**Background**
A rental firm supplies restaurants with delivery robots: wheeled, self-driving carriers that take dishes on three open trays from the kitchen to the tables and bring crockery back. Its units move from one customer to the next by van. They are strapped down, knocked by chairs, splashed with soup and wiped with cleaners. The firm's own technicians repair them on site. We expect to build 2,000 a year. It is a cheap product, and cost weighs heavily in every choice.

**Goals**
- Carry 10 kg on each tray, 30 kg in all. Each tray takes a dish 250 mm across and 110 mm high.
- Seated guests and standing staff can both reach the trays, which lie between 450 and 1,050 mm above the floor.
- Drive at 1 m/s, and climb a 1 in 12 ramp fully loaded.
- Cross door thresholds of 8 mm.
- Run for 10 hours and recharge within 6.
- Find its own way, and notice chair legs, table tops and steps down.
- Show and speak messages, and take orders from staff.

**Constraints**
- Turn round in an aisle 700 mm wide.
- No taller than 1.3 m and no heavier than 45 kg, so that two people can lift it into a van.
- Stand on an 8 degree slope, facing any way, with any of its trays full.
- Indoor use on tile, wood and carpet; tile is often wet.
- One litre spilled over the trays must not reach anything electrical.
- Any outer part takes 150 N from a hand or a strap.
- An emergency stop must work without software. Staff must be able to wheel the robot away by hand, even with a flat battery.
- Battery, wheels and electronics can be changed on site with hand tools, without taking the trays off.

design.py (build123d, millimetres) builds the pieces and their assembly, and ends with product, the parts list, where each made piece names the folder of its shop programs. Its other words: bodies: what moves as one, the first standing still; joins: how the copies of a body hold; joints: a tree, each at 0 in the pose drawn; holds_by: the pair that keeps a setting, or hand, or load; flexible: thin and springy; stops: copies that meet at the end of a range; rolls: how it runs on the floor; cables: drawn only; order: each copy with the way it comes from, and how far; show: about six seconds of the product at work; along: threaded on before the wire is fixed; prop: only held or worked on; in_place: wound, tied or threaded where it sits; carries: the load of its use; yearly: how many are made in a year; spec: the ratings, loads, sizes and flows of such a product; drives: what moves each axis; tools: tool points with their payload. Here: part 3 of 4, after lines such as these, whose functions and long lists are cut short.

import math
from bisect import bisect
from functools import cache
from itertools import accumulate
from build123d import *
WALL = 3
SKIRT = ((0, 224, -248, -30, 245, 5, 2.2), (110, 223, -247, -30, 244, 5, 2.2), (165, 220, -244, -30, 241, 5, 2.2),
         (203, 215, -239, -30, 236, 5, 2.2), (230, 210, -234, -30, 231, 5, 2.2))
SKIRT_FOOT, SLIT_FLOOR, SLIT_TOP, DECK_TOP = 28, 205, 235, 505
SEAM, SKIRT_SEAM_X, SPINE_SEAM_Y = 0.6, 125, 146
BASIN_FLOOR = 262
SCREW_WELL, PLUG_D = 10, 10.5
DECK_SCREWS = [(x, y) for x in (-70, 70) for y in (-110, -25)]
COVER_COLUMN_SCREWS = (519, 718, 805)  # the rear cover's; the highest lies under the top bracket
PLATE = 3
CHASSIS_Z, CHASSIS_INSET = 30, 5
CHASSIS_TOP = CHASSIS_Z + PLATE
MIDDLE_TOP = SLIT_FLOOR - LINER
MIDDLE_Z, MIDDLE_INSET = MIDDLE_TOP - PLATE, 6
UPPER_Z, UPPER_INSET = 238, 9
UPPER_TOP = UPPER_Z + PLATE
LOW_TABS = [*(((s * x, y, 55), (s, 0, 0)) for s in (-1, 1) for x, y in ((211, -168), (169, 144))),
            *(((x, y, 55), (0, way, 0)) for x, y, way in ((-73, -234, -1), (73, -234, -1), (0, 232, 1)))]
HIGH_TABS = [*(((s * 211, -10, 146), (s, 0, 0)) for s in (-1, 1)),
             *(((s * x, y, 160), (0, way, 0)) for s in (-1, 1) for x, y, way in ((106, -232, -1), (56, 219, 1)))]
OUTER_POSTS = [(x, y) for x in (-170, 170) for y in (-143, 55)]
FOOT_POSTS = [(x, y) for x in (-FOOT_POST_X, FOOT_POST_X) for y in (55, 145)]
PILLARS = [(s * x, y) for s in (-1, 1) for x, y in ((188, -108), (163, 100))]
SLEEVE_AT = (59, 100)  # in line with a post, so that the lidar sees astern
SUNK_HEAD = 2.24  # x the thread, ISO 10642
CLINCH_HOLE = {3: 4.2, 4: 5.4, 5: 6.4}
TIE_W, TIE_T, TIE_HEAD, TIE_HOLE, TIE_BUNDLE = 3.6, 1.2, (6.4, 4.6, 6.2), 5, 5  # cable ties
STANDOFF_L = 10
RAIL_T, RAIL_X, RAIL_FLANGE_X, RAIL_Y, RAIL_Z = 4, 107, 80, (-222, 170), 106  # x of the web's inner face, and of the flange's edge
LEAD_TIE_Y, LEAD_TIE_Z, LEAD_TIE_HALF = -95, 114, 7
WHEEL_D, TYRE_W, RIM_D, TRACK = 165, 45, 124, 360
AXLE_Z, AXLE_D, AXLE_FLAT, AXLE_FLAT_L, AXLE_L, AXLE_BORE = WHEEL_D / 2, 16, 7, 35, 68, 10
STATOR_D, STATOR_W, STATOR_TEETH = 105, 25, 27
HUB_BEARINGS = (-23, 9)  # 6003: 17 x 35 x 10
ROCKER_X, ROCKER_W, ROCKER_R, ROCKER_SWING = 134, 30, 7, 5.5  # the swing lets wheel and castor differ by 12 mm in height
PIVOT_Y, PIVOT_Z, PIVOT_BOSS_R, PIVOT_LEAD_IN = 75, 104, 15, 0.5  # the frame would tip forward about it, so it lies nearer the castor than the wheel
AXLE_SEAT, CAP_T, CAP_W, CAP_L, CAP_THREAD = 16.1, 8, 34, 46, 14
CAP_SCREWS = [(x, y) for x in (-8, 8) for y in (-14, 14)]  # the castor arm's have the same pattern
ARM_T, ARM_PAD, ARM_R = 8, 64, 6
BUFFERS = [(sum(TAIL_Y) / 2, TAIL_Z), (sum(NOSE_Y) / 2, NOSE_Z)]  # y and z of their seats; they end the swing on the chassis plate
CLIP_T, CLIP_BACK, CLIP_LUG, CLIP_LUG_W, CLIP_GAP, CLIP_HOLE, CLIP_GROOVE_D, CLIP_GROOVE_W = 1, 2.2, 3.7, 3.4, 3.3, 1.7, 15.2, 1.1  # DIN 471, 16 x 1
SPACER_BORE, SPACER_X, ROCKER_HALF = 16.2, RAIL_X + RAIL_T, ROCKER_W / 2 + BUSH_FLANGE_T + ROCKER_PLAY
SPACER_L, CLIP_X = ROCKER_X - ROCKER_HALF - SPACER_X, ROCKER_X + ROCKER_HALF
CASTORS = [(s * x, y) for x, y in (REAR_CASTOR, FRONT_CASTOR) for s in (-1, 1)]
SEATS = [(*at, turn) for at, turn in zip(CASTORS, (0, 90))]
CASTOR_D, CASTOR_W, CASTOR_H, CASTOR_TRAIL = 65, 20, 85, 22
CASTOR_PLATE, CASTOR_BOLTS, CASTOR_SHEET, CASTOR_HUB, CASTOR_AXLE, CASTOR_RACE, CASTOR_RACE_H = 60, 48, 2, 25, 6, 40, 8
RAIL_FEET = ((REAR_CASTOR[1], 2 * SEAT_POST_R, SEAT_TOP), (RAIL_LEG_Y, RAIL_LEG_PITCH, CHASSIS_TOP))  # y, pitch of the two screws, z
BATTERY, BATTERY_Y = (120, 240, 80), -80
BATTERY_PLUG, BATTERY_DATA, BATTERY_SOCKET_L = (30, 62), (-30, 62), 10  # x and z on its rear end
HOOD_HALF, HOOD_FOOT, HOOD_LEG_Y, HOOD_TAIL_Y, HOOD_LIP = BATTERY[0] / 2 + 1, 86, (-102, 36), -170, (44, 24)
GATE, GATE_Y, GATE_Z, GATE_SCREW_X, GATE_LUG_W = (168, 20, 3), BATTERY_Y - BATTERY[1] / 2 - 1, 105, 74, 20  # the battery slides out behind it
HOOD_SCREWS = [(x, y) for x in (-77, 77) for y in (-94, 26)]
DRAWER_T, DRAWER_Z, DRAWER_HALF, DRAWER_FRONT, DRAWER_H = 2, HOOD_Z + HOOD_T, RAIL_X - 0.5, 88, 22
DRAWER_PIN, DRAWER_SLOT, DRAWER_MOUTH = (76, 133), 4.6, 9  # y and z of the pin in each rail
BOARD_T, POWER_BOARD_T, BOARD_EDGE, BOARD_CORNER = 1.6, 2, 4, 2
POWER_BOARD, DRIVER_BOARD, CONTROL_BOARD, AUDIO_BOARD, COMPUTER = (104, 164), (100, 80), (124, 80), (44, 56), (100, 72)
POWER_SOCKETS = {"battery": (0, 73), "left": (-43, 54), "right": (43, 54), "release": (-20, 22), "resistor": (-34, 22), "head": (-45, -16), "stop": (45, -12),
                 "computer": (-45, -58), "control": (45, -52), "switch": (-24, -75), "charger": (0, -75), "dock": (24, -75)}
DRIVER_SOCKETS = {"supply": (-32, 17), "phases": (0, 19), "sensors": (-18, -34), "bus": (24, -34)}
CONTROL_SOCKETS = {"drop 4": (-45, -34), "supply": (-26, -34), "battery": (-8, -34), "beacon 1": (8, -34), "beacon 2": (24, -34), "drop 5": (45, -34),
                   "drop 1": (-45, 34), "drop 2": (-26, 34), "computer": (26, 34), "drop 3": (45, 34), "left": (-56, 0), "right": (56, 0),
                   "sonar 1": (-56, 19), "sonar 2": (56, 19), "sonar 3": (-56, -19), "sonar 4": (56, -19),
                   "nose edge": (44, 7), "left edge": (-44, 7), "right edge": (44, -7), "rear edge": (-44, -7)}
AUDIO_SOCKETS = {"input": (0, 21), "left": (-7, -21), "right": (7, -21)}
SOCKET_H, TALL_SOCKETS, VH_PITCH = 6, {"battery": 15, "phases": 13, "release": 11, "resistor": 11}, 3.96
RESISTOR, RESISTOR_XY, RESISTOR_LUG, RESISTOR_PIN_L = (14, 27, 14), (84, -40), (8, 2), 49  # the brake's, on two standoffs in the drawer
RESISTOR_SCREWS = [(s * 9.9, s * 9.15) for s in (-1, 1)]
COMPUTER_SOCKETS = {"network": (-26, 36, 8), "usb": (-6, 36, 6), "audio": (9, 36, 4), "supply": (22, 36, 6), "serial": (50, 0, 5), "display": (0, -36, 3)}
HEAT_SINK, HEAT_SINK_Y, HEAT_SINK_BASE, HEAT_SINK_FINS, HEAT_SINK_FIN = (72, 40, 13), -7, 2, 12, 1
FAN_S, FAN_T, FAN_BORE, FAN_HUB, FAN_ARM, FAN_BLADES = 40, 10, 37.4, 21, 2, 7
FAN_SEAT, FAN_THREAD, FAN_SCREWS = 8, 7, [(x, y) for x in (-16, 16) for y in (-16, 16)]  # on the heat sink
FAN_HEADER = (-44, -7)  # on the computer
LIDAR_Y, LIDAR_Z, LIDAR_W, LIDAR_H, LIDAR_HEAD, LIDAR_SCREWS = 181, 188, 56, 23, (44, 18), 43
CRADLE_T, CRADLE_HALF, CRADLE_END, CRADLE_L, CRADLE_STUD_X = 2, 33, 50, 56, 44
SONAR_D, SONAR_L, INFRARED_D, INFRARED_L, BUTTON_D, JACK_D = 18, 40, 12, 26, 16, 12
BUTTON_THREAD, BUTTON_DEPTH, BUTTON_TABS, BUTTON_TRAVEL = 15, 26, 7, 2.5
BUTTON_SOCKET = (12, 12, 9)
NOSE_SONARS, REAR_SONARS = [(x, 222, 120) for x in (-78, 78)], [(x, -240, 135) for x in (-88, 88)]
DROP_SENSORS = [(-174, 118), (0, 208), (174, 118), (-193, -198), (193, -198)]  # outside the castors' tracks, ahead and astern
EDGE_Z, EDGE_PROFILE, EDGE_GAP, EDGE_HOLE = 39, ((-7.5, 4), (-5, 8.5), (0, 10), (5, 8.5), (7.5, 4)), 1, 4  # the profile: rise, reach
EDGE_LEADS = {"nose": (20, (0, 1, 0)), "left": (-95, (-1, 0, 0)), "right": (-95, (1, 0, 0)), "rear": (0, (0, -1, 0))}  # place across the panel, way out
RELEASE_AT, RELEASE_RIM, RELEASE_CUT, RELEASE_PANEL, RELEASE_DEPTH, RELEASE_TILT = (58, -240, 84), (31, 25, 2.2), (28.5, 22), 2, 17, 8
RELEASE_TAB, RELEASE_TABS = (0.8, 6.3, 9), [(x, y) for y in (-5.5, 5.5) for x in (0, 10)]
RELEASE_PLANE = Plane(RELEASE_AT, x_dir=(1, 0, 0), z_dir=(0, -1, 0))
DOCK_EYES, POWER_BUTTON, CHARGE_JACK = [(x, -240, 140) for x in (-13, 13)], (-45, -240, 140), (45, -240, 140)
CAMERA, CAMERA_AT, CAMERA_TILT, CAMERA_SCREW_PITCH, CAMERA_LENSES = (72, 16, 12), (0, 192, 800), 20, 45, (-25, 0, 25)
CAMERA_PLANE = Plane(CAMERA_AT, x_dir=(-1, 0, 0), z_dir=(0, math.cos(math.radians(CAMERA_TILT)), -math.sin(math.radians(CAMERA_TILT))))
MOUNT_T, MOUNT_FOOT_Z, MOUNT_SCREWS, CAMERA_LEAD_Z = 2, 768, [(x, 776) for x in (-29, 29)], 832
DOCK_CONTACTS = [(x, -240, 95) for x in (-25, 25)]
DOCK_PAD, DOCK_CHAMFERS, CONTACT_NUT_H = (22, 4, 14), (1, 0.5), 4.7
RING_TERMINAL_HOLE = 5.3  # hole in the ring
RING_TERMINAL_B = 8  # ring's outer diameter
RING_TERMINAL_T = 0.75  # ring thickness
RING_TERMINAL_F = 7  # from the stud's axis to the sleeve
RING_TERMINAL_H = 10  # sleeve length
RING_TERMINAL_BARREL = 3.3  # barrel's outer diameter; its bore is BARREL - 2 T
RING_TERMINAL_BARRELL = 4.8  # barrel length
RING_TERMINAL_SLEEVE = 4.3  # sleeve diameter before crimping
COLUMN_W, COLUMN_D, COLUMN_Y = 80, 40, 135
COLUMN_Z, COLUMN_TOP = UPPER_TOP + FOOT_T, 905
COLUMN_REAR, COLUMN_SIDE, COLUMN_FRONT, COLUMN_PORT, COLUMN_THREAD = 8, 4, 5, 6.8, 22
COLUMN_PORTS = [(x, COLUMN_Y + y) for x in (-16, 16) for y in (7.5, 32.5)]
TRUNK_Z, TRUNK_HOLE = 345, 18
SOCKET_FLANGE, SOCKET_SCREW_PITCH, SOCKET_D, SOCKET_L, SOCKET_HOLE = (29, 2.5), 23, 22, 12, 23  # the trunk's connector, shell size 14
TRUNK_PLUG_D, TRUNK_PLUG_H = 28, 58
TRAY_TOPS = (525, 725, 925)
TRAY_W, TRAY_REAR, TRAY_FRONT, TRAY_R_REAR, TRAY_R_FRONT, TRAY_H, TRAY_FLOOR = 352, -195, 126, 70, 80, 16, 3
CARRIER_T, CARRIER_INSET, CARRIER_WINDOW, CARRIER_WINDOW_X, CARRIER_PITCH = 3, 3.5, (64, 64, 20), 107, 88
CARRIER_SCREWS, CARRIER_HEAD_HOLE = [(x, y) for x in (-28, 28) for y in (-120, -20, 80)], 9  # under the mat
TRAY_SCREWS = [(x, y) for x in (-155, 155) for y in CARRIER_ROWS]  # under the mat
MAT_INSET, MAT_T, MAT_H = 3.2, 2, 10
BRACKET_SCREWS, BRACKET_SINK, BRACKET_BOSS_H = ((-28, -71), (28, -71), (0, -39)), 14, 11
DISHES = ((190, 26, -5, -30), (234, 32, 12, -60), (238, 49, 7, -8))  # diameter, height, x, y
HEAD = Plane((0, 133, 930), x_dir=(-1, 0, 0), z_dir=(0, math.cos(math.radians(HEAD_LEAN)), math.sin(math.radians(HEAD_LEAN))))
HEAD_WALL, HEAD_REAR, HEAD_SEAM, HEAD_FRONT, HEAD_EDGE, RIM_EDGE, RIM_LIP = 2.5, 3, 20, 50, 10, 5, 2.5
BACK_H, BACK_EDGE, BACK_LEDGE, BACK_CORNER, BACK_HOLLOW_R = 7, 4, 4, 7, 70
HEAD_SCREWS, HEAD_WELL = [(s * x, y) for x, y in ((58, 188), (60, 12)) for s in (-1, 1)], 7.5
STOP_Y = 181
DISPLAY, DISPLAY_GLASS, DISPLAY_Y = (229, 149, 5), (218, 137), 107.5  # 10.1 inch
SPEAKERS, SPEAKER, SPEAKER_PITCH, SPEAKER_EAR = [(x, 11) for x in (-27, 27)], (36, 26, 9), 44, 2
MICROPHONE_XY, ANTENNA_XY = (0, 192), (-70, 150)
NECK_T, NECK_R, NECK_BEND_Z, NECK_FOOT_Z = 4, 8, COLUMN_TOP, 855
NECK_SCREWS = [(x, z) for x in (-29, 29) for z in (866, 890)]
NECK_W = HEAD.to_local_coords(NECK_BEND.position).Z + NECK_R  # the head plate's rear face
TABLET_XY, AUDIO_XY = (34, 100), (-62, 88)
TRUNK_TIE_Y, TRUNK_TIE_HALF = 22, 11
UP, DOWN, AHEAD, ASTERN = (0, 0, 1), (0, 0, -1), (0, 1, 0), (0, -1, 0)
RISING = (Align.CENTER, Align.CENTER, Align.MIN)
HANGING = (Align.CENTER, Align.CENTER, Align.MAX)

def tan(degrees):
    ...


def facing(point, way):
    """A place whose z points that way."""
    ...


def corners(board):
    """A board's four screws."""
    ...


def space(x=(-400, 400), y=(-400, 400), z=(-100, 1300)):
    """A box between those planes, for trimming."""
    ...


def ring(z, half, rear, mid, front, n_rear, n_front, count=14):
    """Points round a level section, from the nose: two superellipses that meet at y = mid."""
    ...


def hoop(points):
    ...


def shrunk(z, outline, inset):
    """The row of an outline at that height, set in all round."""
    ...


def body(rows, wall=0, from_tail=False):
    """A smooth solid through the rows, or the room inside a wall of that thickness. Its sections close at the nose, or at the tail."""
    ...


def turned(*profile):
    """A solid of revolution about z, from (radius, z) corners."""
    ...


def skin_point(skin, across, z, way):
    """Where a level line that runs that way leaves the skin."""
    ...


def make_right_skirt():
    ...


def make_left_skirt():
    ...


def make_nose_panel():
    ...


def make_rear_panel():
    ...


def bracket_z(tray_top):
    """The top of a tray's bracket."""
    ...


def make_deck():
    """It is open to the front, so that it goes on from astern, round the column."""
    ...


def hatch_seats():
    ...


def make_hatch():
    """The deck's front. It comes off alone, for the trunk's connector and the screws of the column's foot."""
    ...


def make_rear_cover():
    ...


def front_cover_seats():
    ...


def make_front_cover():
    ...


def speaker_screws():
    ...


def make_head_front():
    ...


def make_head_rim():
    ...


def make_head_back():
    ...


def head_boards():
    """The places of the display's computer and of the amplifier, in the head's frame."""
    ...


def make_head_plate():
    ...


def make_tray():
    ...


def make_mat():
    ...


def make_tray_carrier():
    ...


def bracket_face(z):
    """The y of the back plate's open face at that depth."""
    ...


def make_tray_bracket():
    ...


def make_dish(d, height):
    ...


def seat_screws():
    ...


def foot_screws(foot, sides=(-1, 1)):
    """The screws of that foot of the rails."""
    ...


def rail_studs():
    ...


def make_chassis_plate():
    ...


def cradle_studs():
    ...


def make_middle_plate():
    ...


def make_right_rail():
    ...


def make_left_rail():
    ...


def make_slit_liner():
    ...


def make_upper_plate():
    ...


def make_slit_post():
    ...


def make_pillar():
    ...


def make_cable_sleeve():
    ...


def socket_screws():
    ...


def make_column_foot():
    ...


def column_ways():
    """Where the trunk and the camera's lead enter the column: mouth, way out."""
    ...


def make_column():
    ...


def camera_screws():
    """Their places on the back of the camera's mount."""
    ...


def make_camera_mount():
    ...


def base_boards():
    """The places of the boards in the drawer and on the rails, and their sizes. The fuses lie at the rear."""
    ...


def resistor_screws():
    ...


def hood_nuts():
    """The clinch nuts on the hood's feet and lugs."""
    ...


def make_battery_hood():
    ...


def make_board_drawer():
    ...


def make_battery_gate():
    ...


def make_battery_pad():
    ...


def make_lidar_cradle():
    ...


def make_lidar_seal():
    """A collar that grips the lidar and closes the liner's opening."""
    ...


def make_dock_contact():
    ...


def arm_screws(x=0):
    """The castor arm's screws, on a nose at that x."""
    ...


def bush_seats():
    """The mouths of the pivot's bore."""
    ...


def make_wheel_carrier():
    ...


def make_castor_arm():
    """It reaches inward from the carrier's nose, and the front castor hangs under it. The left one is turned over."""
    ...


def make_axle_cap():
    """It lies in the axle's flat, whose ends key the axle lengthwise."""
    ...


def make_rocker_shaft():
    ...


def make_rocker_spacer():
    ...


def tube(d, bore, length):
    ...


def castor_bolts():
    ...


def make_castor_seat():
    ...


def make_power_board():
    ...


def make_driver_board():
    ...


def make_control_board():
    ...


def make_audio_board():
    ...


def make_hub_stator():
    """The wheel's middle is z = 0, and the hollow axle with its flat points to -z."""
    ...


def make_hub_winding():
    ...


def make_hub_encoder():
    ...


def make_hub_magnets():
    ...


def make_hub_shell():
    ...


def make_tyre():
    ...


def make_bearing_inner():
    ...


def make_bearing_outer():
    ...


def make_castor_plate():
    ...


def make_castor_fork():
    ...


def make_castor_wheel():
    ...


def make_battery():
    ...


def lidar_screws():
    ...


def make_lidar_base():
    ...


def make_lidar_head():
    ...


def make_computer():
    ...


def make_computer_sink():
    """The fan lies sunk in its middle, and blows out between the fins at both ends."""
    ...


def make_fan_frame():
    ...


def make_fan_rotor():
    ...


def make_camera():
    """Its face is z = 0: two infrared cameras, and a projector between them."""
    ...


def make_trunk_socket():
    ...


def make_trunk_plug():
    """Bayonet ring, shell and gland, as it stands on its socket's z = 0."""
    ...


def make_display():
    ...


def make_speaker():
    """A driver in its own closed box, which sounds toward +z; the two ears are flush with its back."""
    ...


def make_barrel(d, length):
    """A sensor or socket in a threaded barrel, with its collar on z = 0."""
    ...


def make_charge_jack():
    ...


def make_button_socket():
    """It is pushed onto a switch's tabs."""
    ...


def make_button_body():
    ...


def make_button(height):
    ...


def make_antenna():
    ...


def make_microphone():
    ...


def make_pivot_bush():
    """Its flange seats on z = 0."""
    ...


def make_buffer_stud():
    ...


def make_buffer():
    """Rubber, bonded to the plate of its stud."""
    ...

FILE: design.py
def contact_edge(way, x, y=(-400, 400)):
    """A length of the edge, stuck to the panel that faces that way."""
    with BuildPart() as strip:
        add(Solid.make_loft([hoop(ring(*shrunk(EDGE_Z + rise, SKIRT[0][1:], -reach))) for rise, reach in EDGE_PROFILE], ruled=True))
        add(space(x, y), mode=Mode.INTERSECT)
        add(body(SKIRT, 0, way == AHEAD), mode=Mode.SUBTRACT)
    return strip.part


def make_nose_edge():
    return contact_edge(AHEAD, (EDGE_GAP - SKIRT_SEAM_X, SKIRT_SEAM_X - EDGE_GAP), (0, 400))


def make_rear_edge():
    return contact_edge(ASTERN, (EDGE_GAP - SKIRT_SEAM_X, SKIRT_SEAM_X - EDGE_GAP), (-400, 0))


def make_right_edge():
    return contact_edge((1, 0, 0), (SKIRT_SEAM_X + EDGE_GAP, 400))


def make_left_edge():
    with BuildPart() as strip:
        add(make_right_edge())
        mirror(about=Plane.YZ, mode=Mode.REPLACE)
    return strip.part


def make_brake_resistor():
    """A ribbed aluminium case with two lugs, and a pin at each end."""
    lug_w, lug_t = RESISTOR_LUG
    with BuildPart() as resistor:
        Box(*RESISTOR, align=RISING)
        with Locations((0, 0, RESISTOR[2])):
            with GridLocations(2.6, 0, 4, 1):
                Box(1.2, RESISTOR[1], 3, mode=Mode.SUBTRACT)
        with Locations(*RESISTOR_SCREWS):
            Box(lug_w, lug_w, lug_t, align=RISING)
            Cylinder(1.6, lug_t, align=RISING, mode=Mode.SUBTRACT)
        with Locations(facing((0, 0, RESISTOR[2] / 2), AHEAD)):
            Cylinder(1, RESISTOR_PIN_L)
    return resistor.part


def make_release_switch():
    """Its rim seats on z = 0."""
    (length, width), end = RELEASE_CUT, RELEASE_CUT[0] / 2 - 0.2
    with BuildPart() as housing:
        Box(*RELEASE_RIM, align=RISING)
        fillet(housing.edges().filter_by(Axis.Z), 1)
        chamfer(housing.faces().sort_by(Axis.Z)[-1].edges(), 0.5)
        Box(length - 0.3, width - 0.3, RELEASE_DEPTH, align=HANGING)
        with BuildSketch(Plane.XZ):  # snap wedges at both ends
            Polygon((end, -0.8), (end + 0.75, -3.4), (end, -11), align=None)
            mirror(about=Plane.YZ)
        extrude(amount=0.22 * width, both=True)
        with Locations((0, 0, -5.6)):  # well for the rocker
            Box(length - 2.3, width - 1.7, length, align=RISING, mode=Mode.SUBTRACT)
        with Locations(facing((0, 0, RELEASE_RIM[2] / 2), AHEAD)):  # for its pivots
            Cylinder(0.65, width - 0.8, mode=Mode.SUBTRACT)
        with Locations(*[(x, y, -RELEASE_DEPTH) for x, y in RELEASE_TABS]):
            Box(*RELEASE_TAB, align=HANGING)
    return housing.part


def make_release_rocker():
    """It tips about y."""
    r, top = RELEASE_CUT[0] / 2 - 1.3, RELEASE_RIM[2] / 2 + 0.3
    with BuildPart() as rocker:
        with BuildSketch(Plane.XZ):
            Circle(r)
            Polygon((0, top), (-r, top + r * tan(RELEASE_TILT)), (-r, -2), (r, -2), (r, top + r * tan(RELEASE_TILT)), align=None, mode=Mode.INTERSECT)
        extrude(amount=RELEASE_CUT[1] / 2 - 1, both=True)
        Cylinder(0.6, RELEASE_CUT[1] - 0.9, rotation=(90, 0, 0))
    return rocker.part


def ribbed(d, *depths):
    """The outline of a rubber shank for a hole of that diameter, with a rib 0.3 proud at each depth."""
    return [corner for z in depths for corner in ((d / 2 - 0.1, 0.6 - z), (d / 2 + 0.3, 0.3 - z), (d / 2 - 0.1, -0.7 - z))]


def make_trunk_bushing():
    return turned((7.5, 1.5), (10.5, 1.5), (10.5, 0), (TRUNK_HOLE / 2 - 0.1, 0), *ribbed(TRUNK_HOLE, 2, 4.5, 7),
                  (TRUNK_HOLE / 2 - 0.5, -COLUMN_REAR - 1), (7.5, -COLUMN_REAR - 1))


def make_plug():
    return turned((0, 1.2), (5, 1), (6.5, 0.3), (6.5, 0), (PLUG_D / 2 - 0.1, 0), *ribbed(PLUG_D, 1.5, 3.5), (4.8, -5), (3.8, -5), (3.8, 0), (0, 0))


def make_tie(*corner_points):
    """A cable tie, drawn tight round those corners; its head sits at the first."""
    with BuildPart() as tie:
        with BuildSketch() as bundle:
            Polygon(*corner_points, align=None)
        with BuildSketch():
            add(bundle.sketch)
            offset(amount=TIE_T)
        extrude(amount=TIE_W / 2, both=True)
        with Locations(corner_points[0]):
            Box(*TIE_HEAD, align=(Align.CENTER, Align.MAX, Align.CENTER))
        extrude(bundle.sketch, amount=TIE_HEAD[2], both=True, mode=Mode.SUBTRACT)
    return tie.part


def make_plate_tie(hole_x, thickness):
    """It passes two holes in a plate that stands on y = 0, and holds a bundle against that face."""
    half = hole_x - TIE_HOLE / 2 + 0.9
    return make_tie((0, -TIE_BUNDLE), (half, -TIE_BUNDLE), (half, thickness), (-half, thickness), (-half, -TIE_BUNDLE))


def make_ring_terminal_terminal():
    with BuildPart() as terminal:
        with BuildSketch():
            Circle(RING_TERMINAL_B / 2)
            with Locations((RING_TERMINAL_F / 2 - 0.1, 0)):
                Rectangle(RING_TERMINAL_F - 0.2, 0.85 * RING_TERMINAL_BARREL)  # the neck, which runs into the barrel
            Circle(RING_TERMINAL_HOLE / 2, mode=Mode.SUBTRACT)
        extrude(amount=RING_TERMINAL_T)
        with BuildSketch(Plane.YZ.offset(RING_TERMINAL_F - 0.8)):
            with Locations((0, RING_TERMINAL_BARREL / 2)):
                Circle(RING_TERMINAL_BARREL / 2)
                Circle(RING_TERMINAL_BARREL / 2 - RING_TERMINAL_T, mode=Mode.SUBTRACT)
        extrude(amount=RING_TERMINAL_BARRELL)
    return terminal.part


def make_ring_terminal_sleeve():
    with BuildPart() as sleeve:
        with BuildSketch(Plane.YZ.offset(RING_TERMINAL_F)):
            with Locations((0, RING_TERMINAL_BARREL / 2)):
                Circle(RING_TERMINAL_SLEEVE / 2)
                Circle(RING_TERMINAL_BARREL / 2 + 0.03, mode=Mode.SUBTRACT)
        extrude(amount=RING_TERMINAL_H)
        fillet(sleeve.edges().filter_by(GeomType.CIRCLE).group_by(Axis.X)[-1].sort_by(SortBy.RADIUS)[-1], 0.2)
    return sleeve.part


# ---------------------------------------------------------------- Standard fasteners

def make_screw(d, length, head, height, crown, socket):
    """The head bears on z = 0 and narrows to its crown."""
    with BuildPart() as screw:
        add(turned((0, -length), (0.39 * d, -length), (d / 2, 0.11 * d - length), (d / 2, 0), (head / 2, 0),
                   (head / 2, height * (0.9 if crown > 0.8 * head else 0.3)), (crown / 2, height), (0, height)))
        with BuildSketch(Plane.XY.offset(height)):
            RegularPolygon(socket / 2, 6, major_radius=False)
        extrude(amount=-0.55 * height, mode=Mode.SUBTRACT)
    return screw.part


def cap_screw(d, length):  # ISO 4762
    return make_screw(d, length, 10, d, 9, 5)


def button_screw(d, length):  # ISO 7380
    return make_screw(d, length, *{3: (5.7, 1.65, 3, 2), 4: (7.6, 2.2, 4, 2.5), 5: (9.5, 2.75, 5, 3), 6: (10.5, 3.3, 6, 4), 8: (14, 4.4, 8, 5)}[d])


def pan_screw(d, length):  # ISO 7045, and tapping screws
    return make_screw(d, length, *{2.5: (5, 2.1, 3, 1.5), 2.9: (5.5, 2.4, 3.6, 2), 3.5: (6.6, 2.9, 4.5, 2.5)}[d])


def sunk_screw(d, length):  # ISO 10642
    with BuildPart() as screw:
        add(turned((0, -length), (0.4 * d, -length), (d / 2, 0.1 * d - length), (d / 2, -0.62 * d), (SUNK_HEAD * d / 2, 0), (0, 0)))
        with BuildSketch():
            RegularPolygon({3: 2, 6: 4}[d] / 2, 6, major_radius=False)
        extrude(amount=-0.42 * d, mode=Mode.SUBTRACT)
    return screw.part


def make_nut(d, across, height, collar=0):
    with BuildPart() as nut:
        with BuildSketch():
            RegularPolygon(across / 2, 6, major_radius=False)
        extrude(amount=height)
        if collar:
            Cylinder(across / 2 - 0.5, height + collar, align=RISING)
        Hole(d / 2)
    return nut.part


def clinch_nut(d):
    outside, height = {3: (6.3, 1.5), 4: (7.9, 2), 5: (8.7, 2)}[d]
    return turned((d / 2, -0.9), (CLINCH_HOLE[d] / 2, -0.9), (CLINCH_HOLE[d] / 2, 0), (outside / 2, 0), (outside / 2, height), (d / 2, height))


def make_stud(d, length):
    return turned((0, 0), (d / 2, 0), (d / 2, length - 0.5), (d / 2 - 0.5, length), (0, length))


def make_circlip():  # DIN 471
    inner, across = CLIP_GROOVE_D / 2, (CLIP_GAP + CLIP_LUG_W) / 2
    down = math.sqrt((inner + CLIP_LUG - CLIP_HOLE) ** 2 - across ** 2)
    with BuildPart() as clip:
        with BuildSketch():
            with Locations((0, 0.2 * CLIP_BACK)):  # it thins toward its lugs
                Circle(inner + 0.8 * CLIP_BACK)
            with Locations((-across, -0.6 * inner), (across, -0.6 * inner)):
                Rectangle(CLIP_LUG_W, inner + CLIP_LUG, align=(Align.CENTER, Align.MAX))
            Circle(inner + CLIP_LUG, mode=Mode.INTERSECT)
            Circle(inner, mode=Mode.SUBTRACT)
            Rectangle(CLIP_GAP, inner + 2 * CLIP_LUG, align=(Align.CENTER, Align.MAX), mode=Mode.SUBTRACT)
            with Locations((-across, -down), (across, -down)):  # for the pliers
                Circle(CLIP_HOLE / 2, mode=Mode.SUBTRACT)
        extrude(amount=CLIP_T)
    return clip.part


# ---------------------------------------------------------------- Places

SIDES = {"left": -1, "right": 1}
HEAD_INNER, BACK_INNER = HEAD_FRONT - HEAD_WALL, HEAD_REAR - BACK_H + HEAD_WALL
CASTOR_NAMES = ("rear left", "rear right", "front left", "front right")
BOARDS = base_boards()
TABLET_AT, AUDIO_AT = (HEAD.location * place for place in head_boards())
BOARD_SCREWS = [place * Pos(at) for place, size in (*BOARDS.values(), (TABLET_AT, COMPUTER), (AUDIO_AT, AUDIO_BOARD)) for at in corners(size)]
HUBS = [Plane((s * TRACK / 2, 0, AXLE_Z), x_dir=(0, s, 0), z_dir=(s, 0, 0)).location for s in SIDES.values()]
ROCKERS = [Pos(s * ROCKER_X, 0, 0) for s in SIDES.values()]
SHAFT_ENDS = [Plane((0, PIVOT_Y, PIVOT_Z), x_dir=(0, s, 0), z_dir=(s, 0, 0)).location for s in SIDES.values()]
STANDOFFS = BOARD_SCREWS + resistor_screws()
RESISTOR_AT, RELEASE_SEAT = Pos(*RESISTOR_XY, DRAWER_Z + STANDOFF_L), RELEASE_PLANE.location * Pos(0, 0, RELEASE_PANEL)

RELEASE_PIVOT = RELEASE_SEAT * Pos(0, 0, RELEASE_RIM[2] / 2)
COOLERS = [place * Pos(0, HEAT_SINK_Y, BOARD_T) for place in (BOARDS["computer"][0], TABLET_AT)]
FANS = [place * Pos(0, 0, FAN_SEAT) for place in COOLERS]
CASTOR_TOPS = [Pos(x, y, CASTOR_H) for x, y in CASTORS]
SONARS = [*(facing(at, AHEAD) for at in NOSE_SONARS), *(facing(at, ASTERN) for at in REAR_SONARS)]
DROPS, BEACONS = [facing((x, y, CHASSIS_TOP), DOWN) for x, y in DROP_SENSORS], [facing(at, ASTERN) for at in DOCK_EYES]
BUTTONS = [HEAD.location * facing((0, STOP_Y, BACK_INNER), DOWN), facing(POWER_BUTTON, ASTERN)]
BUTTON_SEATS = [place * Pos(0, 0, wall) for place, wall in zip(BUTTONS, (HEAD_WALL, WALL))]
CONTACTS = [Plane(at, x_dir=UP, z_dir=AHEAD).location for at in DOCK_CONTACTS]
TAB_SEATS = [facing(at, out) for at, out in LOW_TABS + HIGH_TABS]
GATE_AT = Plane((0, GATE_Y, GATE_Z), x_dir=(1, 0, 0), z_dir=ASTERN).location
OVER = Rot(180, 0, 0)
SEATED = Pos(0, 0, WALL)

if __name__ == "__main__":
    assembly = Compound(children=[
        Location((0, 0, 0)) * make_chassis_plate(),  # Chassis plate-1
        Location((0, 0, 0)) * make_middle_plate(),  # Middle plate-1
        *[seat * Pos(0, 0, -PLATE) * OVER * clinch_nut(4) for seat in TAB_SEATS],  # Skirt nut
        Location((0, 0, MIDDLE_TOP)) * make_slit_liner(),  # Slit liner-1
        Location((0, 0, UPPER_Z)) * make_upper_plate(),  # Upper plate-1
        *[Pos(x, y, CHASSIS_TOP) * make_pillar() for x, y in PILLARS],  # Pillar
        *[facing((x, y, MIDDLE_TOP), DOWN) * make_stud(6, 15) for x, y in PILLARS],  # Pillar stud
        *[facing((x, y, CHASSIS_Z), DOWN) * button_screw(6, 16) for x, y in PILLARS],  # Pillar screw
        *[Pos(x, y, MIDDLE_TOP) * make_slit_post() for x, y in OUTER_POSTS + FOOT_POSTS],  # Slit post
        *[facing((x, y, MIDDLE_Z), DOWN) * cap_screw(6, 16) for x, y in OUTER_POSTS],  # Lower post screw
        *[Pos(x, y, UPPER_TOP) * button_screw(6, 16) for x, y in OUTER_POSTS],  # Upper post screw
        Location((*SLEEVE_AT, MIDDLE_Z)) * make_cable_sleeve(),  # Cable sleeve-1
        Location((0, 0, 0)) * make_left_rail(),  # Left rail-1
        Location((0, 0, 0)) * make_right_rail(),  # Right rail-1
        *[facing((x, y, MIDDLE_Z - RAIL_T), DOWN) * cap_screw(6, 20) for x, y in FOOT_POSTS],  # Flange screw
        *[facing((x, y, MIDDLE_TOP), DOWN) * make_stud(6, 15) for x, y in rail_studs()],  # Flange stud
        *[facing((x, y, MIDDLE_Z - RAIL_T), DOWN) * make_nut(6, 10, 5.2) for x, y in rail_studs()],  # Flange nut
        *[Pos(x, y, foot[2] + RAIL_T) * clinch_nut(5) for s in SIDES.values() for foot in RAIL_FEET for x, y in foot_screws(foot, [s])],  # Rail nut
        *[facing((x, y, CASTOR_H), DOWN) * button_screw(5, 20) for x, y in foot_screws(RAIL_FEET[0])],  # Rail screw
        *[facing((x, y, CHASSIS_Z), DOWN) * button_screw(5, 12) for x, y in foot_screws(RAIL_FEET[1])],  # Leg screw

        *[Location((x, y, CHASSIS_TOP), (0, 0, turn)) * make_castor_seat() for x, y, turn in SEATS],  # Castor seat
        *[facing((x, y, CHASSIS_Z), DOWN) * button_screw(5, 12) for x, y in seat_screws()],  # Seat screw
        *[top * make_castor_plate() for top in CASTOR_TOPS],  # Castor plate
        *[top * make_castor_fork() for top in CASTOR_TOPS],  # Castor fork
        *[facing((x, y - CASTOR_TRAIL, CASTOR_D / 2), (1, 0, 0)) * make_castor_wheel() for x, y in CASTORS],  # Castor wheel
        *[top * Pos(*at, -CASTOR_SHEET) * OVER * button_screw(6, 12) for top in CASTOR_TOPS for at in castor_bolts()],  # Castor screw

        SHAFT_ENDS[1] * make_rocker_shaft(),  # Rocker shaft-1
        *[end * Pos(0, 0, SPACER_X) * make_rocker_spacer() for end in SHAFT_ENDS],  # Rocker spacer
        *[end * Pos(0, 0, CLIP_X + (CLIP_GROOVE_W - CLIP_T) / 2) * make_circlip() for end in SHAFT_ENDS],  # Shaft circlip
        *[rocker * make_wheel_carrier() for rocker in ROCKERS],  # Wheel carrier
        *[rocker * seat * make_pivot_bush() for rocker in ROCKERS for seat in bush_seats()],  # Pivot bush
        *[Location((0, 0, CASTOR_H + ARM_T / 2), (0, turn, 0)) * make_castor_arm() for turn in (180, 0)],  # Castor arm
        *[rocker * Pos(x, y, CASTOR_H + ARM_T) * cap_screw(6, 20) for rocker in ROCKERS for x, y in arm_screws()],  # Arm screw
        *[rocker * Pos(0, *at) * make_buffer() for rocker in ROCKERS for at in BUFFERS],  # Buffer
        *[rocker * Pos(0, *at) * make_buffer_stud() for rocker in ROCKERS for at in BUFFERS],  # Buffer stud
        *[rocker * Pos(0, 0, AXLE_Z - AXLE_FLAT - CAP_T) * make_axle_cap() for rocker in ROCKERS],  # Axle cap
        *[rocker * Pos(*at, AXLE_Z - AXLE_FLAT - CAP_T) * OVER * cap_screw(6, 20) for rocker in ROCKERS for at in CAP_SCREWS],  # Axle cap screw
        *[hub * make_hub_stator() for hub in HUBS],  # Hub stator
        *[hub * make_hub_winding() for hub in HUBS],  # Hub winding
        *[hub * make_hub_encoder() for hub in HUBS],  # Hub encoder
        *[hub * Pos(0, 0, z) * make_bearing_inner() for hub in HUBS for z in HUB_BEARINGS],  # Hub bearing inner ring
        *[hub * Pos(0, 0, z) * make_bearing_outer() for hub in HUBS for z in HUB_BEARINGS],  # Hub bearing outer ring
        *[hub * Pos(0, 0, -STATOR_W / 2) * make_hub_magnets() for hub in HUBS],  # Hub magnet ring
        *[hub * make_hub_shell() for hub in HUBS],  # Hub rotor
        *[hub * make_tyre() for hub in HUBS],  # Tyre

        Location((0, BATTERY_Y, CHASSIS_TOP)) * make_battery(),  # Battery-1
        Location((0, sum(HOOD_LEG_Y) / 2, CHASSIS_TOP + BATTERY[2])) * make_battery_pad(),  # Battery pad-1
        Location((0, 0, 0)) * make_battery_hood(),  # Battery hood-1
        *[place * clinch_nut(4) for place in hood_nuts()],  # Hood nut
        *[facing((x, y, CHASSIS_Z), DOWN) * button_screw(4, 8) for x, y in HOOD_SCREWS],  # Hood screw
        GATE_AT * make_battery_gate(),  # Battery gate-1
        *[GATE_AT * Pos(s * GATE_SCREW_X, 0, GATE[2]) * button_screw(4, 10) for s in (-1, 1)],  # Gate screw
        Location((0, 0, 0)) * make_board_drawer(),  # Board drawer-1
        *[facing((s * (RAIL_X + RAIL_T), *DRAWER_PIN), (-s, 0, 0)) * tube(CLINCH_HOLE[3], 3, STANDOFF_L) for s in SIDES.values()],  # Drawer pin
        *[Location((s * (RAIL_X + RAIL_T), LEAD_TIE_Y, LEAD_TIE_Z), (0, 0, 90 * s)) * make_plate_tie(LEAD_TIE_HALF, RAIL_T) for s in SIDES.values()],  # Lead tie
        *[place * Pos(0, 0, -STANDOFF_L) * tube(CLINCH_HOLE[3], 3, STANDOFF_L) for place in STANDOFFS],  # Standoff
        *[place * Pos(0, 0, POWER_BOARD_T if k < 4 else BOARD_T) * button_screw(3, 6) for k, place in enumerate(BOARD_SCREWS)],  # Board screw
        BOARDS["power"][0] * make_power_board(),  # Power board-1
        RESISTOR_AT * make_brake_resistor(),  # Brake resistor-1
        *[place * Pos(0, 0, RESISTOR_LUG[1]) * button_screw(3, 6) for place in resistor_screws()],  # Resistor screw
        BOARDS["control"][0] * make_control_board(),  # Control board-1
        *[BOARDS[side][0] * make_driver_board() for side in SIDES],  # Driver board
        *[place * make_computer() for place in (BOARDS["computer"][0], TABLET_AT)],  # Computer
        *[place * make_computer_sink() for place in COOLERS],  # Computer heat sink
        *[place * make_fan_frame() for place in FANS],  # Fan frame
        *[place * make_fan_rotor() for place in FANS],  # Fan rotor
        *[place * Pos(*at, FAN_T) * button_screw(3, 16) for place in FANS for at in FAN_SCREWS],  # Fan screw
        *[place * Pos(0, 0, -WALL) * make_dock_contact() for place in CONTACTS],  # Dock contact
        *[place * Pos(0, 0, z) * make_nut(5, 8, CONTACT_NUT_H) for z in (0, CONTACT_NUT_H + RING_TERMINAL_T) for place in CONTACTS],  # Contact nut
        *[place * Pos(0, 0, CONTACT_NUT_H) * make_ring_terminal_terminal() for place in CONTACTS],  # Ring terminal
        *[place * Pos(0, 0, CONTACT_NUT_H) * make_ring_terminal_sleeve() for place in CONTACTS],  # Terminal sleeve

        Location((0, LIDAR_Y, LIDAR_Z)) * make_lidar_cradle(),  # Lidar cradle-1
        Location((0, LIDAR_Y, LIDAR_Z)) * make_lidar_base(),  # Lidar base-1
        Location((0, LIDAR_Y, LIDAR_Z + LIDAR_H + 0.5)) * make_lidar_head(),  # Lidar head-1
        Location((0, LIDAR_Y, SLIT_FLOOR)) * make_lidar_seal(),  # Lidar seal-1
        *[facing((x, LIDAR_Y + y, LIDAR_Z - CRADLE_T), DOWN) * pan_screw(2.5, 8) for x, y in lidar_screws()],  # Lidar screw
        *[facing((x, y, MIDDLE_TOP), DOWN) * make_stud(4, 10) for x, y in cradle_studs()],  # Cradle stud
        *[facing((x, y, MIDDLE_Z - CRADLE_T), DOWN) * make_nut(4, 7, 3.2) for x, y in cradle_studs()],  # Cradle nut
        *[place * SEATED * make_barrel(SONAR_D, SONAR_L) for place in SONARS],  # Ultrasonic sensor
        *[place * OVER * make_nut(SONAR_D, 22, 4) for place in SONARS],  # Ultrasonic sensor nut
        *[place * SEATED * make_barrel(INFRARED_D, INFRARED_L) for place in DROPS],  # Infrared sensor
        *[place * OVER * make_nut(INFRARED_D, 15, 3) for place in DROPS],  # Infrared sensor nut
        *[place * SEATED * make_barrel(INFRARED_D, INFRARED_L) for place in BEACONS],  # Beacon receiver
        *[place * OVER * make_nut(INFRARED_D, 15, 3) for place in BEACONS],  # Beacon receiver nut
        facing(CHARGE_JACK, ASTERN) * SEATED * make_charge_jack(),  # Charge socket-1
        facing(CHARGE_JACK, ASTERN) * OVER * make_nut(JACK_D, 15, 3),  # Charge socket nut-1
        BUTTON_SEATS[1] * make_button_body(),  # Power switch-1
        BUTTON_SEATS[1] * make_button(2.3),  # Power button-1
        BUTTONS[1] * OVER * make_nut(BUTTON_D, 19, 3),  # Power switch nut-1
        RELEASE_SEAT * make_release_switch(),  # Release switch-1
        RELEASE_PIVOT * Rot(0, RELEASE_TILT, 0) * make_release_rocker(),  # Release rocker-1

        Location((0, 0, 0)) * make_left_skirt(),  # Left skirt-1
        Location((0, 0, 0)) * make_right_skirt(),  # Right skirt-1
        Location((0, 0, 0)) * make_nose_panel(),  # Nose panel-1
        Location((0, 0, 0)) * make_rear_panel(),  # Rear panel-1
        *[seat * SEATED * button_screw(4, 8) for seat in TAB_SEATS],  # Skirt screw
        Location((0, 0, 0)) * make_left_edge(),  # Left edge-1
        Location((0, 0, 0)) * make_right_edge(),  # Right edge-1
        Location((0, 0, 0)) * make_nose_edge(),  # Nose edge-1
        Location((0, 0, 0)) * make_rear_edge(),  # Rear edge-1
        Location((0, 0, 0)) * make_deck(),  # Deck-1
        Location((0, 0, 0)) * make_hatch(),  # Hatch-1
        *[seat * SEATED * button_screw(4, 10) for seat in hatch_seats()],  # Hatch screw
        *[facing((x, y, UPPER_Z), DOWN) * clinch_nut(4) for x, y in DECK_SCREWS],  # Deck nut
        *[Pos(x, y, UPPER_TOP + WALL) * button_screw(4, 8) for x, y in DECK_SCREWS],  # Deck screw
        *[Pos(x, y, BASIN_FLOOR) * make_plug() for x, y in DECK_SCREWS],  # Basin plug

        Location((0, 0, UPPER_TOP)) * make_column_foot(),  # Column foot-1
        *[Pos(x, y, COLUMN_Z) * cap_screw(6, 30) for x, y in FOOT_POSTS],  # Foot screw
        Location((0, 0, 0)) * make_column(),  # Column-1
        *[facing((x, y, UPPER_TOP), DOWN) * button_screw(8, 35) for x, y in COLUMN_PORTS],  # Column screw
        *[facing(*way) * make_trunk_bushing() for way in column_ways()],  # Trunk bushing
        Location((*SLEEVE_AT, COLUMN_Z)) * make_trunk_socket(),  # Trunk socket-1
        *[Pos(x, y, COLUMN_Z + SOCKET_FLANGE[1]) * button_screw(3, 10) for x, y in socket_screws()],  # Socket screw
        Location((*SLEEVE_AT, COLUMN_Z)) * make_trunk_plug(),  # Trunk plug-1
        Location((0, 0, 0)) * make_camera_mount(),  # Camera mount-1
        *[facing((x, COLUMN_Y + COLUMN_D + MOUNT_T, z), AHEAD) * button_screw(4, 8) for x, z in MOUNT_SCREWS],  # Mount screw
        CAMERA_PLANE.location * make_camera(),  # Depth camera-1
        *[place * button_screw(3, 6) for place in camera_screws()],  # Camera screw
        Location((0, 0, 0)) * make_rear_cover(),  # Rear cover-1
        Location((0, 0, 0)) * make_front_cover(),  # Front cover-1
        *[facing((0, COLUMN_Y, z), ASTERN) * SEATED * button_screw(4, 10) for z in COVER_COLUMN_SCREWS],  # Cover screw
        *[seat * SEATED * button_screw(4, 10) for seat in front_cover_seats()],  # Front cover screw

        *[Pos(0, 0, bracket_z(top)) * make_tray_bracket() for top in TRAY_TOPS],  # Tray bracket
        *[facing((x, bracket_face(z) + (BRACKET_SINK - SUNK_HEAD * 6) / 2, bracket_z(top) + z), ASTERN) * sunk_screw(6, 16) for top in TRAY_TOPS for x, z in BRACKET_SCREWS],  # Bracket screw
        *[Pos(0, 0, bracket_z(top)) * make_tray_carrier() for top in TRAY_TOPS],  # Tray carrier
        *[facing((x, y, bracket_z(top)), DOWN) * clinch_nut(3) for top in TRAY_TOPS for x, y in TRAY_SCREWS],  # Tray nut
        *[Pos(x, y, bracket_z(top) + CARRIER_T) * button_screw(4, 12) for top in TRAY_TOPS for x, y in CARRIER_SCREWS],  # Carrier screw
        *[Pos(0, 0, bracket_z(top)) * make_tray() for top in TRAY_TOPS],  # Tray
        *[Pos(x, y, bracket_z(top) + CARRIER_T + TRAY_FLOOR) * sunk_screw(3, 8) for top in TRAY_TOPS for x, y in TRAY_SCREWS],  # Tray screw
        *[Pos(0, 0, bracket_z(top) + CARRIER_T + TRAY_FLOOR) * make_mat() for top in TRAY_TOPS],  # Mat
        Location((*DISHES[0][2:], TRAY_TOPS[0] - MAT_H + MAT_T)) * make_dish(*DISHES[0][:2]),  # Side dish-1
        Location((*DISHES[1][2:], TRAY_TOPS[1] - MAT_H + MAT_T)) * make_dish(*DISHES[1][:2]),  # Salad dish-1
        Location((*DISHES[2][2:], TRAY_TOPS[2] - MAT_H + MAT_T)) * make_dish(*DISHES[2][:2]),  # Pasta dish-1

        Location((0, 0, 0)) * make_head_plate(),  # Head plate-1
        *[facing((x, COLUMN_Y + COLUMN_D + NECK_T, z), AHEAD) * button_screw(5, 12) for x, z in NECK_SCREWS],  # Head plate screw
        HEAD.location * Location((0, TRUNK_TIE_Y, NECK_W), (90, 0, 0)) * make_plate_tie(TRUNK_TIE_HALF, NECK_T),  # Trunk tie-1
        AUDIO_AT * make_audio_board(),  # Audio board-1
        HEAD.location * make_head_front(),  # Head front-1
        HEAD.location * make_head_rim(),  # Head rim-1
        HEAD.location * make_head_back(),  # Head back-1
        *[HEAD.location * facing((x, y, NECK_W), DOWN) * SEATED * pan_screw(3.5, 16) for x, y in HEAD_SCREWS],  # Head screw
        HEAD.location * Pos(0, DISPLAY_Y, HEAD_INNER) * make_display(),  # Display-1
        *[HEAD.location * Pos(x, y, HEAD_INNER) * make_speaker() for x, y in SPEAKERS],  # Speaker
        *[HEAD.location * facing((x, y, HEAD_INNER - SPEAKER[2]), DOWN) * pan_screw(2.9, 9.5) for x, y in speaker_screws()],  # Speaker screw
        HEAD.location * Pos(*MICROPHONE_XY, HEAD_INNER) * make_microphone(),  # Microphone-1
        HEAD.location * Pos(*ANTENNA_XY, BACK_INNER) * OVER * make_antenna(),  # Antenna-1
        BUTTON_SEATS[0] * make_button_body(),  # Stop switch-1
        BUTTON_SEATS[0] * make_button(6),  # Stop button-1
        BUTTONS[0] * OVER * make_nut(BUTTON_D, 19, 3),  # Stop switch nut-1
        *[seat * make_button_socket() for seat in BUTTON_SEATS],  # Switch socket
    ])


# ---------------------------------------------------------------- Harness

def on(place, *point):
    """A point of a placed piece, in the product's frame."""
    return tuple((place * Pos(*point)).position)


def in_head(*points):
    return [on(HEAD.location, *p) for p in points]


def socket(board, name):
    """Where a plug meets one of the base's boards."""
    sockets = {"power": POWER_SOCKETS, "control": CONTROL_SOCKETS, "computer": COMPUTER_SOCKETS}.get(board, DRIVER_SOCKETS)
    return on(BOARDS[board][0], *(*sockets[name], (POWER_BOARD_T if board == "power" else BOARD_T) + TALL_SOCKETS.get(name, SOCKET_H))[:3])


def riser(board, name, z):
    """From a socket straight up to that height."""
    x, y, top = socket(board, name)
    return [(x, y, top), (x, y, z)]


def lane(z, board, name, *plan):
    """Level at that height through those points of the plan, then down into a socket."""
    return [*((x, y, z) for x, y in plan), *riser(board, name, z)[::-1]]


def outlet(board, name, reach):
    """From a socket at a board's edge or on an upright board, straight out by that step."""
    at = socket(board, name)
    return [at, tuple(Vector(at) + Vector(reach))]


def cable(d, colour, *path, start="frame"):
    """A cable along straight runs, bent at each corner to three diameters or a little more. Its first bend moves with the body that it starts on."""
    points = [Vector(p) for p in path]
    ways = [(b - a).normalized() for a, b in zip(points, points[1:])]
    through = [(points[0], ways[0])]
    for corner, before, after in zip(points[1:], ways, ways[1:]):
        leg = 3.2 * d * tan(before.get_angle(after) / 2)
        through += [(corner - before * leg, before), (corner + after * leg, after)]
    through.append((points[-1], ways[-1]))
    return {"d": d, "finish": f"{colour} plastic", "through": [[start if k < 3 else "frame", tuple(at), tuple(way)] for k, (at, way) in enumerate(through)]}


def column_lane(x, z):
    """Up the column from that height, and under the tie in the head."""
    y = COLUMN_Y + 27
    return [(x, y, z), (x, y, COLUMN_TOP + 19), *in_head((-x, 4, NECK_W - 2.5), (-x, TRUNK_TIE_Y + 13, NECK_W - 2.5))]


def trunk(d, colour, dx, dy, x, dz, base, head):
    """One lead of the trunk, in two lengths: from the base up the sleeve to the socket, and from the plug through the bushing to the head."""
    at, z = (SLEEVE_AT[0] + dx, SLEEVE_AT[1] + dy), TRUNK_Z + dz
    return [cable(d, colour, *base, (*at, base[-1][2]), (*at, COLUMN_Z - SOCKET_L)),
            cable(d, colour, (*at, COLUMN_Z + TRUNK_PLUG_H), (*at, z), (x, at[1], z), *column_lane(x, z), *head)]


def wheel_cables(side, s):
    """Both of a motor's leads hang free from the axle to the rail, where they are tied. Supply and bus come through the rail's window."""
    hub, face = s * (TRACK / 2 - 18), RAIL_X + RAIL_T
    phases, sensors, supply, bus = (socket(side, name) for name in ("phases", "sensors", "supply", "bus"))
    thick, thin = (s * (face + 2.5), LEAD_TIE_Y - 2), (s * (face + 1.5), LEAD_TIE_Y + 2.5)
    return [cable(5, "black", (hub, -1.8, AXLE_Z), (s * 94, -1.8, AXLE_Z), (s * 94, -62, AXLE_Z), (*thick, AXLE_Z), (*thick, 136), (s * 158, -112, 140),
                  (s * 158, *phases[1:]), phases, start=f"{side} rocker"),
            cable(3, "grey", (hub, 2.8, AXLE_Z), (s * 88, 2.8, AXLE_Z), (s * 88, -24, AXLE_Z), (s * 88, -44, 92), (s * 104, -66, 92), (*thin, 92), (*thin, 128),
                  (s * 138, thin[1], 128), (s * 138, *sensors[1:]), sensors, start=f"{side} rocker"),
            cable(7, "red", *riser("power", side, 172), (90, -160, 172) if s > 0 else (5, -80, 172), (s * 90, -84, 172), (s * 172, -84, 172), (s * 172, *supply[1:]), supply),
            cable(3, "blue", bus, (s * 145, *bus[1:]), (s * 145, -76, bus[2]), *lane(151, "control", side, (s * 145, -76), (s * 98, -76)))]


def sensor_cables():
    """From each range sensor, beacon receiver and contact edge to the control board."""
    paths = []
    for k, (x, y, z) in enumerate(NOSE_SONARS, 1):
        paths.append([(x, y + WALL - SONAR_L, z), (x, y - 48, z), *lane(156, "control", f"sonar {k}", (x, y - 48), (x, 10))])
    for k, (x, y, z) in enumerate(REAR_SONARS, 3):
        paths.append([(x, y - WALL + SONAR_L, z), (x, y + 48, z), *lane(152, "control", f"sonar {k}", (x, y + 48), (x, -90))])
    for k, (x, y) in enumerate(DROP_SENSORS, 1):
        s, top = math.copysign(1, x), (x, y, CHASSIS_Z + INFRARED_L)
        if y < 0:
            paths.append([top, *lane(147, "control", f"drop {k}", (x, y), (s * 172, -170), (s * 172, -88), (s * 70, -88))])
        elif x:
            paths.append([top, *lane(150, "control", f"drop {k}", (x, y), (s * 130, y), (s * 130, 4), (s * 80, 4))])
        else:
            paths.append([top, (x, y, 100), (x, 125, 100), *lane(156, "control", f"drop {k}", (x, 125), (-10, 80))])
    for k, (x, y, z) in enumerate(DOCK_EYES, 1):
        paths.append([(x, y - WALL + INFRARED_L, z), (x, y + 34, z), *lane(157, "control", f"beacon {k}", (x, y + 34), (x / 2, -190), (x / 2, -90))])
    for name, z, *plan in (("nose", 160, (20, 222), (20, 20)), ("left", 155, (-204, -95), (-96, -95), (-96, -31)),
                           ("right", 155, (204, -95), (96, -95), (96, -45)), ("rear", 161, (0, -226), (0, -84))):
        across, way = EDGE_LEADS[name]
        paths.append([tuple(skin_point(body(SKIRT), across, EDGE_Z, way)), (*plan[0], EDGE_Z), *lane(z, "control", f"{name} edge", *plan)])
    return [cable(2.5, "white", *path) for path in paths]


def brake_cables():
    """A wire from each tab of the release switch, and from each pin of the resistor, to its pole on the power board."""
    paths = []
    for k, tab in enumerate(RELEASE_TABS):
        x, y, z = on(RELEASE_SEAT, *tab, -RELEASE_DEPTH - RELEASE_TAB[2])
        rise, lift = y + (10, 7)[k // 2], 160 + 2 * k
        pole, row, top = socket("power", "release")
        pole += (1.5, 0.5, -0.5, -1.5)[k] * VH_PITCH
        paths.append([(x, y, z), (x, rise, z), (x, rise, lift), (pole + 14, -196, lift), (pole, row, lift), (pole, row, top)])
    for s in (-1, 1):
        x, y, z = on(RESISTOR_AT, 0, s * RESISTOR_PIN_L / 2, RESISTOR[2] / 2)
        pole, row, top = socket("power", "resistor")
        lift = 162 + 2 * s
        paths.append([(x, y, z), (x, y + 7 * s, z), (x, y + 7 * s, lift), (pole - s * VH_PITCH / 2, row, lift), (pole - s * VH_PITCH / 2, row, top)])
    return [cable(2, "red", *path) for path in paths]

def harness():
    battery_end, (battery_x, battery_z) = BATTERY_Y - BATTERY[1] / 2 - BATTERY_SOCKET_L, BATTERY_PLUG
    plug, dock = socket("power", "battery"), socket("power", "dock")
    terminals = [on(place, RING_TERMINAL_F + RING_TERMINAL_BARRELL - 0.8, 0, CONTACT_NUT_H + RING_TERMINAL_BARREL / 2) for place in CONTACTS]
    tablet = {name: on(head_boards()[0], *at) for name, at in COMPUTER_SOCKETS.items()}
    audio = {name: on(head_boards()[1], *at, BOARD_T + SOCKET_H) for name, at in AUDIO_SOCKETS.items()}
    tablet_top, tag = on(head_boards()[0], 0, 0, BOARD_T)[2], HEAD_INNER - SPEAKER[2] + 1
    switch_end, camera_side = on(BUTTON_SEATS[1], 0, 0, -BUTTON_DEPTH - BUTTON_SOCKET[2]), on(CAMERA_PLANE.location, -CAMERA[0] / 2, 0, -CAMERA[2] / 2)
    return [
        *wheel_cables("left", -1), *wheel_cables("right", 1), *sensor_cables(), *brake_cables(),
        *[cable(4, colour, (battery_x + dx, battery_end, battery_z), (battery_x + dx, -224, battery_z), (battery_x + dx, -224, z),
                (plug[0], plug[1] - dx, z), (plug[0], plug[1] - dx, plug[2])) for dx, z, colour in ((-3.6, 190, "black"), (3.6, 185, "red"))],
        cable(2.5, "green", (BATTERY_DATA[0], battery_end, BATTERY_DATA[1]), (BATTERY_DATA[0], -222, BATTERY_DATA[1]),
              *lane(159, "control", "battery", (BATTERY_DATA[0], -222), (-24, -190), (-24, -86))),
        *[cable(3, colour, terminal, (*terminal[:2], z), (dock[0], dock[1] - 2 * s, z), (dock[0], dock[1] - 2 * s, dock[2]))
          for terminal, s, z, colour in zip(terminals, (1, -1), (176, 181), ("red", "black"))],
        cable(4, "red", (CHARGE_JACK[0], -227, CHARGE_JACK[2]), (CHARGE_JACK[0], -210, CHARGE_JACK[2]), *lane(170, "power", "charger", (CHARGE_JACK[0], -210), (-24, -196))),
        cable(3.5, "brown", switch_end, (POWER_BUTTON[0], -196, POWER_BUTTON[2]), *lane(164, "power", "switch", (POWER_BUTTON[0], -196), (POWER_BUTTON[0], -135))),
        cable(3.5, "violet", *riser("power", "control", 154), *lane(154, "control", "supply")),
        cable(3.5, "yellow", *riser("power", "computer", 162), (-38, -20, 162), (7, 96, 162), *outlet("computer", "supply", (0, 14, 0))[::-1]),
        cable(3, "grey", *outlet("computer", "serial", (12, 0, 0)), *lane(156, "control", "computer", (47, 46))),
        cable(3, "grey", *outlet("computer", "usb", (0, 22, 0)), (-21, 104, 193), (0, 135, 193), (0, LIDAR_Y - LIDAR_W / 2 + 1, 193)),
        *trunk(4, "yellow", -3, -4.5, -5, -2, [*riser("power", "head", 184), (4, 40, 184)], in_head((tablet["supply"][0], 48, tablet["supply"][2]), tablet["supply"])),
        *trunk(4.5, "blue", -2, 3, -1, 2.5, [*outlet("computer", "network", (0, 34, 0)), (-41, 116, 176), (20, 116, 176)],
               in_head((tablet["network"][0], 52, tablet["network"][2]), tablet["network"])),
        *trunk(3, "orange", 3, -1, 2.5, -3, [*riser("power", "stop", 179), (14, -60, 179)],
               in_head((-18, 60, 27), (-18, STOP_Y, 27), (-BUTTON_SOCKET[0] / 2, STOP_Y, 27))),
        cable(3, "black", camera_side, (48, *camera_side[1:]), (48, camera_side[1], CAMERA_LEAD_Z), (5.7, camera_side[1], CAMERA_LEAD_Z), *column_lane(5.7, CAMERA_LEAD_Z),
              *in_head((-5.7, 42, 20), (0, 42, 11), (tablet["usb"][0], 42, 11), (tablet["usb"][0], 56, tablet["usb"][2]), tablet["usb"])),
        cable(3, "black", *in_head(tablet["audio"], (tablet["audio"][0], 53, tablet["audio"][2]), (30, 53, 8), (-34, 53, 8), (-34, audio["input"][1], 5),
                                   (*audio["input"][:2], 5), audio["input"])),
        *[cable(1.2, colour, *in_head((audio[name][0] + s, *audio[name][1:]), (audio[name][0] + s, audio[name][1], 3 + s),
                                      (x + 3 * s, 48, 3 + s), (x + 3 * s, 48, tag), (x + 3 * s, y + SPEAKER[1] / 2, tag)))
          for name, (x, y) in zip(("right", "left"), SPEAKERS) for s, colour in ((-1, "black"), (1, "red"))],
        cable(1, "amber", *in_head(tablet["display"], (TABLET_XY[0], 160, tablet["display"][2]), (TABLET_XY[0], 160, HEAD_INNER - DISPLAY[2]))),
        cable(1.2, "black", *in_head((*MICROPHONE_XY, HEAD_INNER - 2.7), (*MICROPHONE_XY, tag), (10, 160, tag), (10, 160, 14), (10, 131, 14), (10, 131, tablet_top))),
        cable(1.2, "black", *in_head((*ANTENNA_XY, BACK_INNER + 1), (*ANTENNA_XY, 10), (0, 131, 10), (0, 131, tablet_top))),
        *[cable(1.2, colour, *(on(place, x, FAN_HEADER[1] + dy, BOARD_T + z) for x, z in ((-FAN_S / 2, HEAT_SINK[2] + 2), (FAN_HEADER[0], HEAT_SINK[2] + 2), (FAN_HEADER[0], 4))))
          for place in (BOARDS["computer"][0], TABLET_AT) for dy, colour in ((-1, "black"), (1, "red"))],
    ]


# ---------------------------------------------------------------- The product

def copies(name, last, first=1):
    return [f"{name}-{k}" for k in range(first, last + 1)]


def put(names, way=UP, travel=40):
    return {"put": [names] if isinstance(names, str) else names, "from": way, "travel": travel}


def group(name, first, *steps):
    return {"group": name, "steps": [{"put": [first] if isinstance(first, str) else first}, *steps]}


def made(name, material, finish, **more):
    return {name: {"folder": name.lower().replace(" ", "_"), "material": material, "finish": finish, **more}}


def unit(bought, **parts):
    """The parts of one bought unit: material, finish, grams and threads of each."""
    return {name.replace("_", " "): {"bought": bought, "material": material, "finish": finish, "grams": grams, **({"threads": threads} if threads else {})}
            for name, (material, finish, grams, *threads) in parts.items()}


def thread(male, d, pitch, z0, z1, at=(0, 0)):
    return {"male": male, "d": d, "pitch": pitch, "from": [*at, z0], "to": [*at, z1]}


def stator_copies(k):
    return [f"Hub stator-{k}", f"Hub winding-{k}", f"Hub encoder-{k}", *copies("Hub bearing inner ring", 2 * k, 2 * k - 1)]


def rotor_copies(k):
    return [f"Hub rotor-{k}", f"Hub magnet ring-{k}", f"Tyre-{k}", *copies("Hub bearing outer ring", 2 * k, 2 * k - 1)]


def cooler_steps(k, way):
    return [put(f"Computer heat sink-{k}", way), put([f"Fan frame-{k}", f"Fan rotor-{k}"], way), put(copies("Fan screw", 4 * k, 4 * k - 3), way)]


def castor_copies(k):
    return [f"Castor {part}-{k}" for part in ("plate", "fork", "wheel")]


def castor_steps(k):
    return [put(castor_copies(k), DOWN, 90), put(copies("Castor screw", 4 * k, 4 * k - 3), DOWN, 90)]


def rocker_copies(k):
    pair, four = (2 * k, 2 * k - 1), (4 * k, 4 * k - 3)
    return [f"Wheel carrier-{k}", f"Axle cap-{k}", f"Castor arm-{k}", f"Castor plate-{k + 2}", *copies("Castor screw", 4 * k + 8, 4 * k + 5), *stator_copies(k),
            *copies("Axle cap screw", *four), *copies("Arm screw", *four), *copies("Pivot bush", *pair), *copies("Buffer", *pair), *copies("Buffer stud", *pair)]


def rocker_steps(k, s):
    out = (s, 0, 0)
    return [put(f"Rocker spacer-{k}", out, 60),
            group(f"rocker {k}", f"Wheel carrier-{k}", put(f"Pivot bush-{2 * k - 1}", (-1, 0, 0)), put(f"Pivot bush-{2 * k}", (1, 0, 0)),
                  *[put([f"Buffer-{n}", f"Buffer stud-{n}"], DOWN) for n in (2 * k - 1, 2 * k)], put(f"Castor arm-{k}"), put(copies("Arm screw", 4 * k, 4 * k - 3))),
            put(f"@rocker {k}", out, 190), put(f"Shaft circlip-{k}", out, 20)]
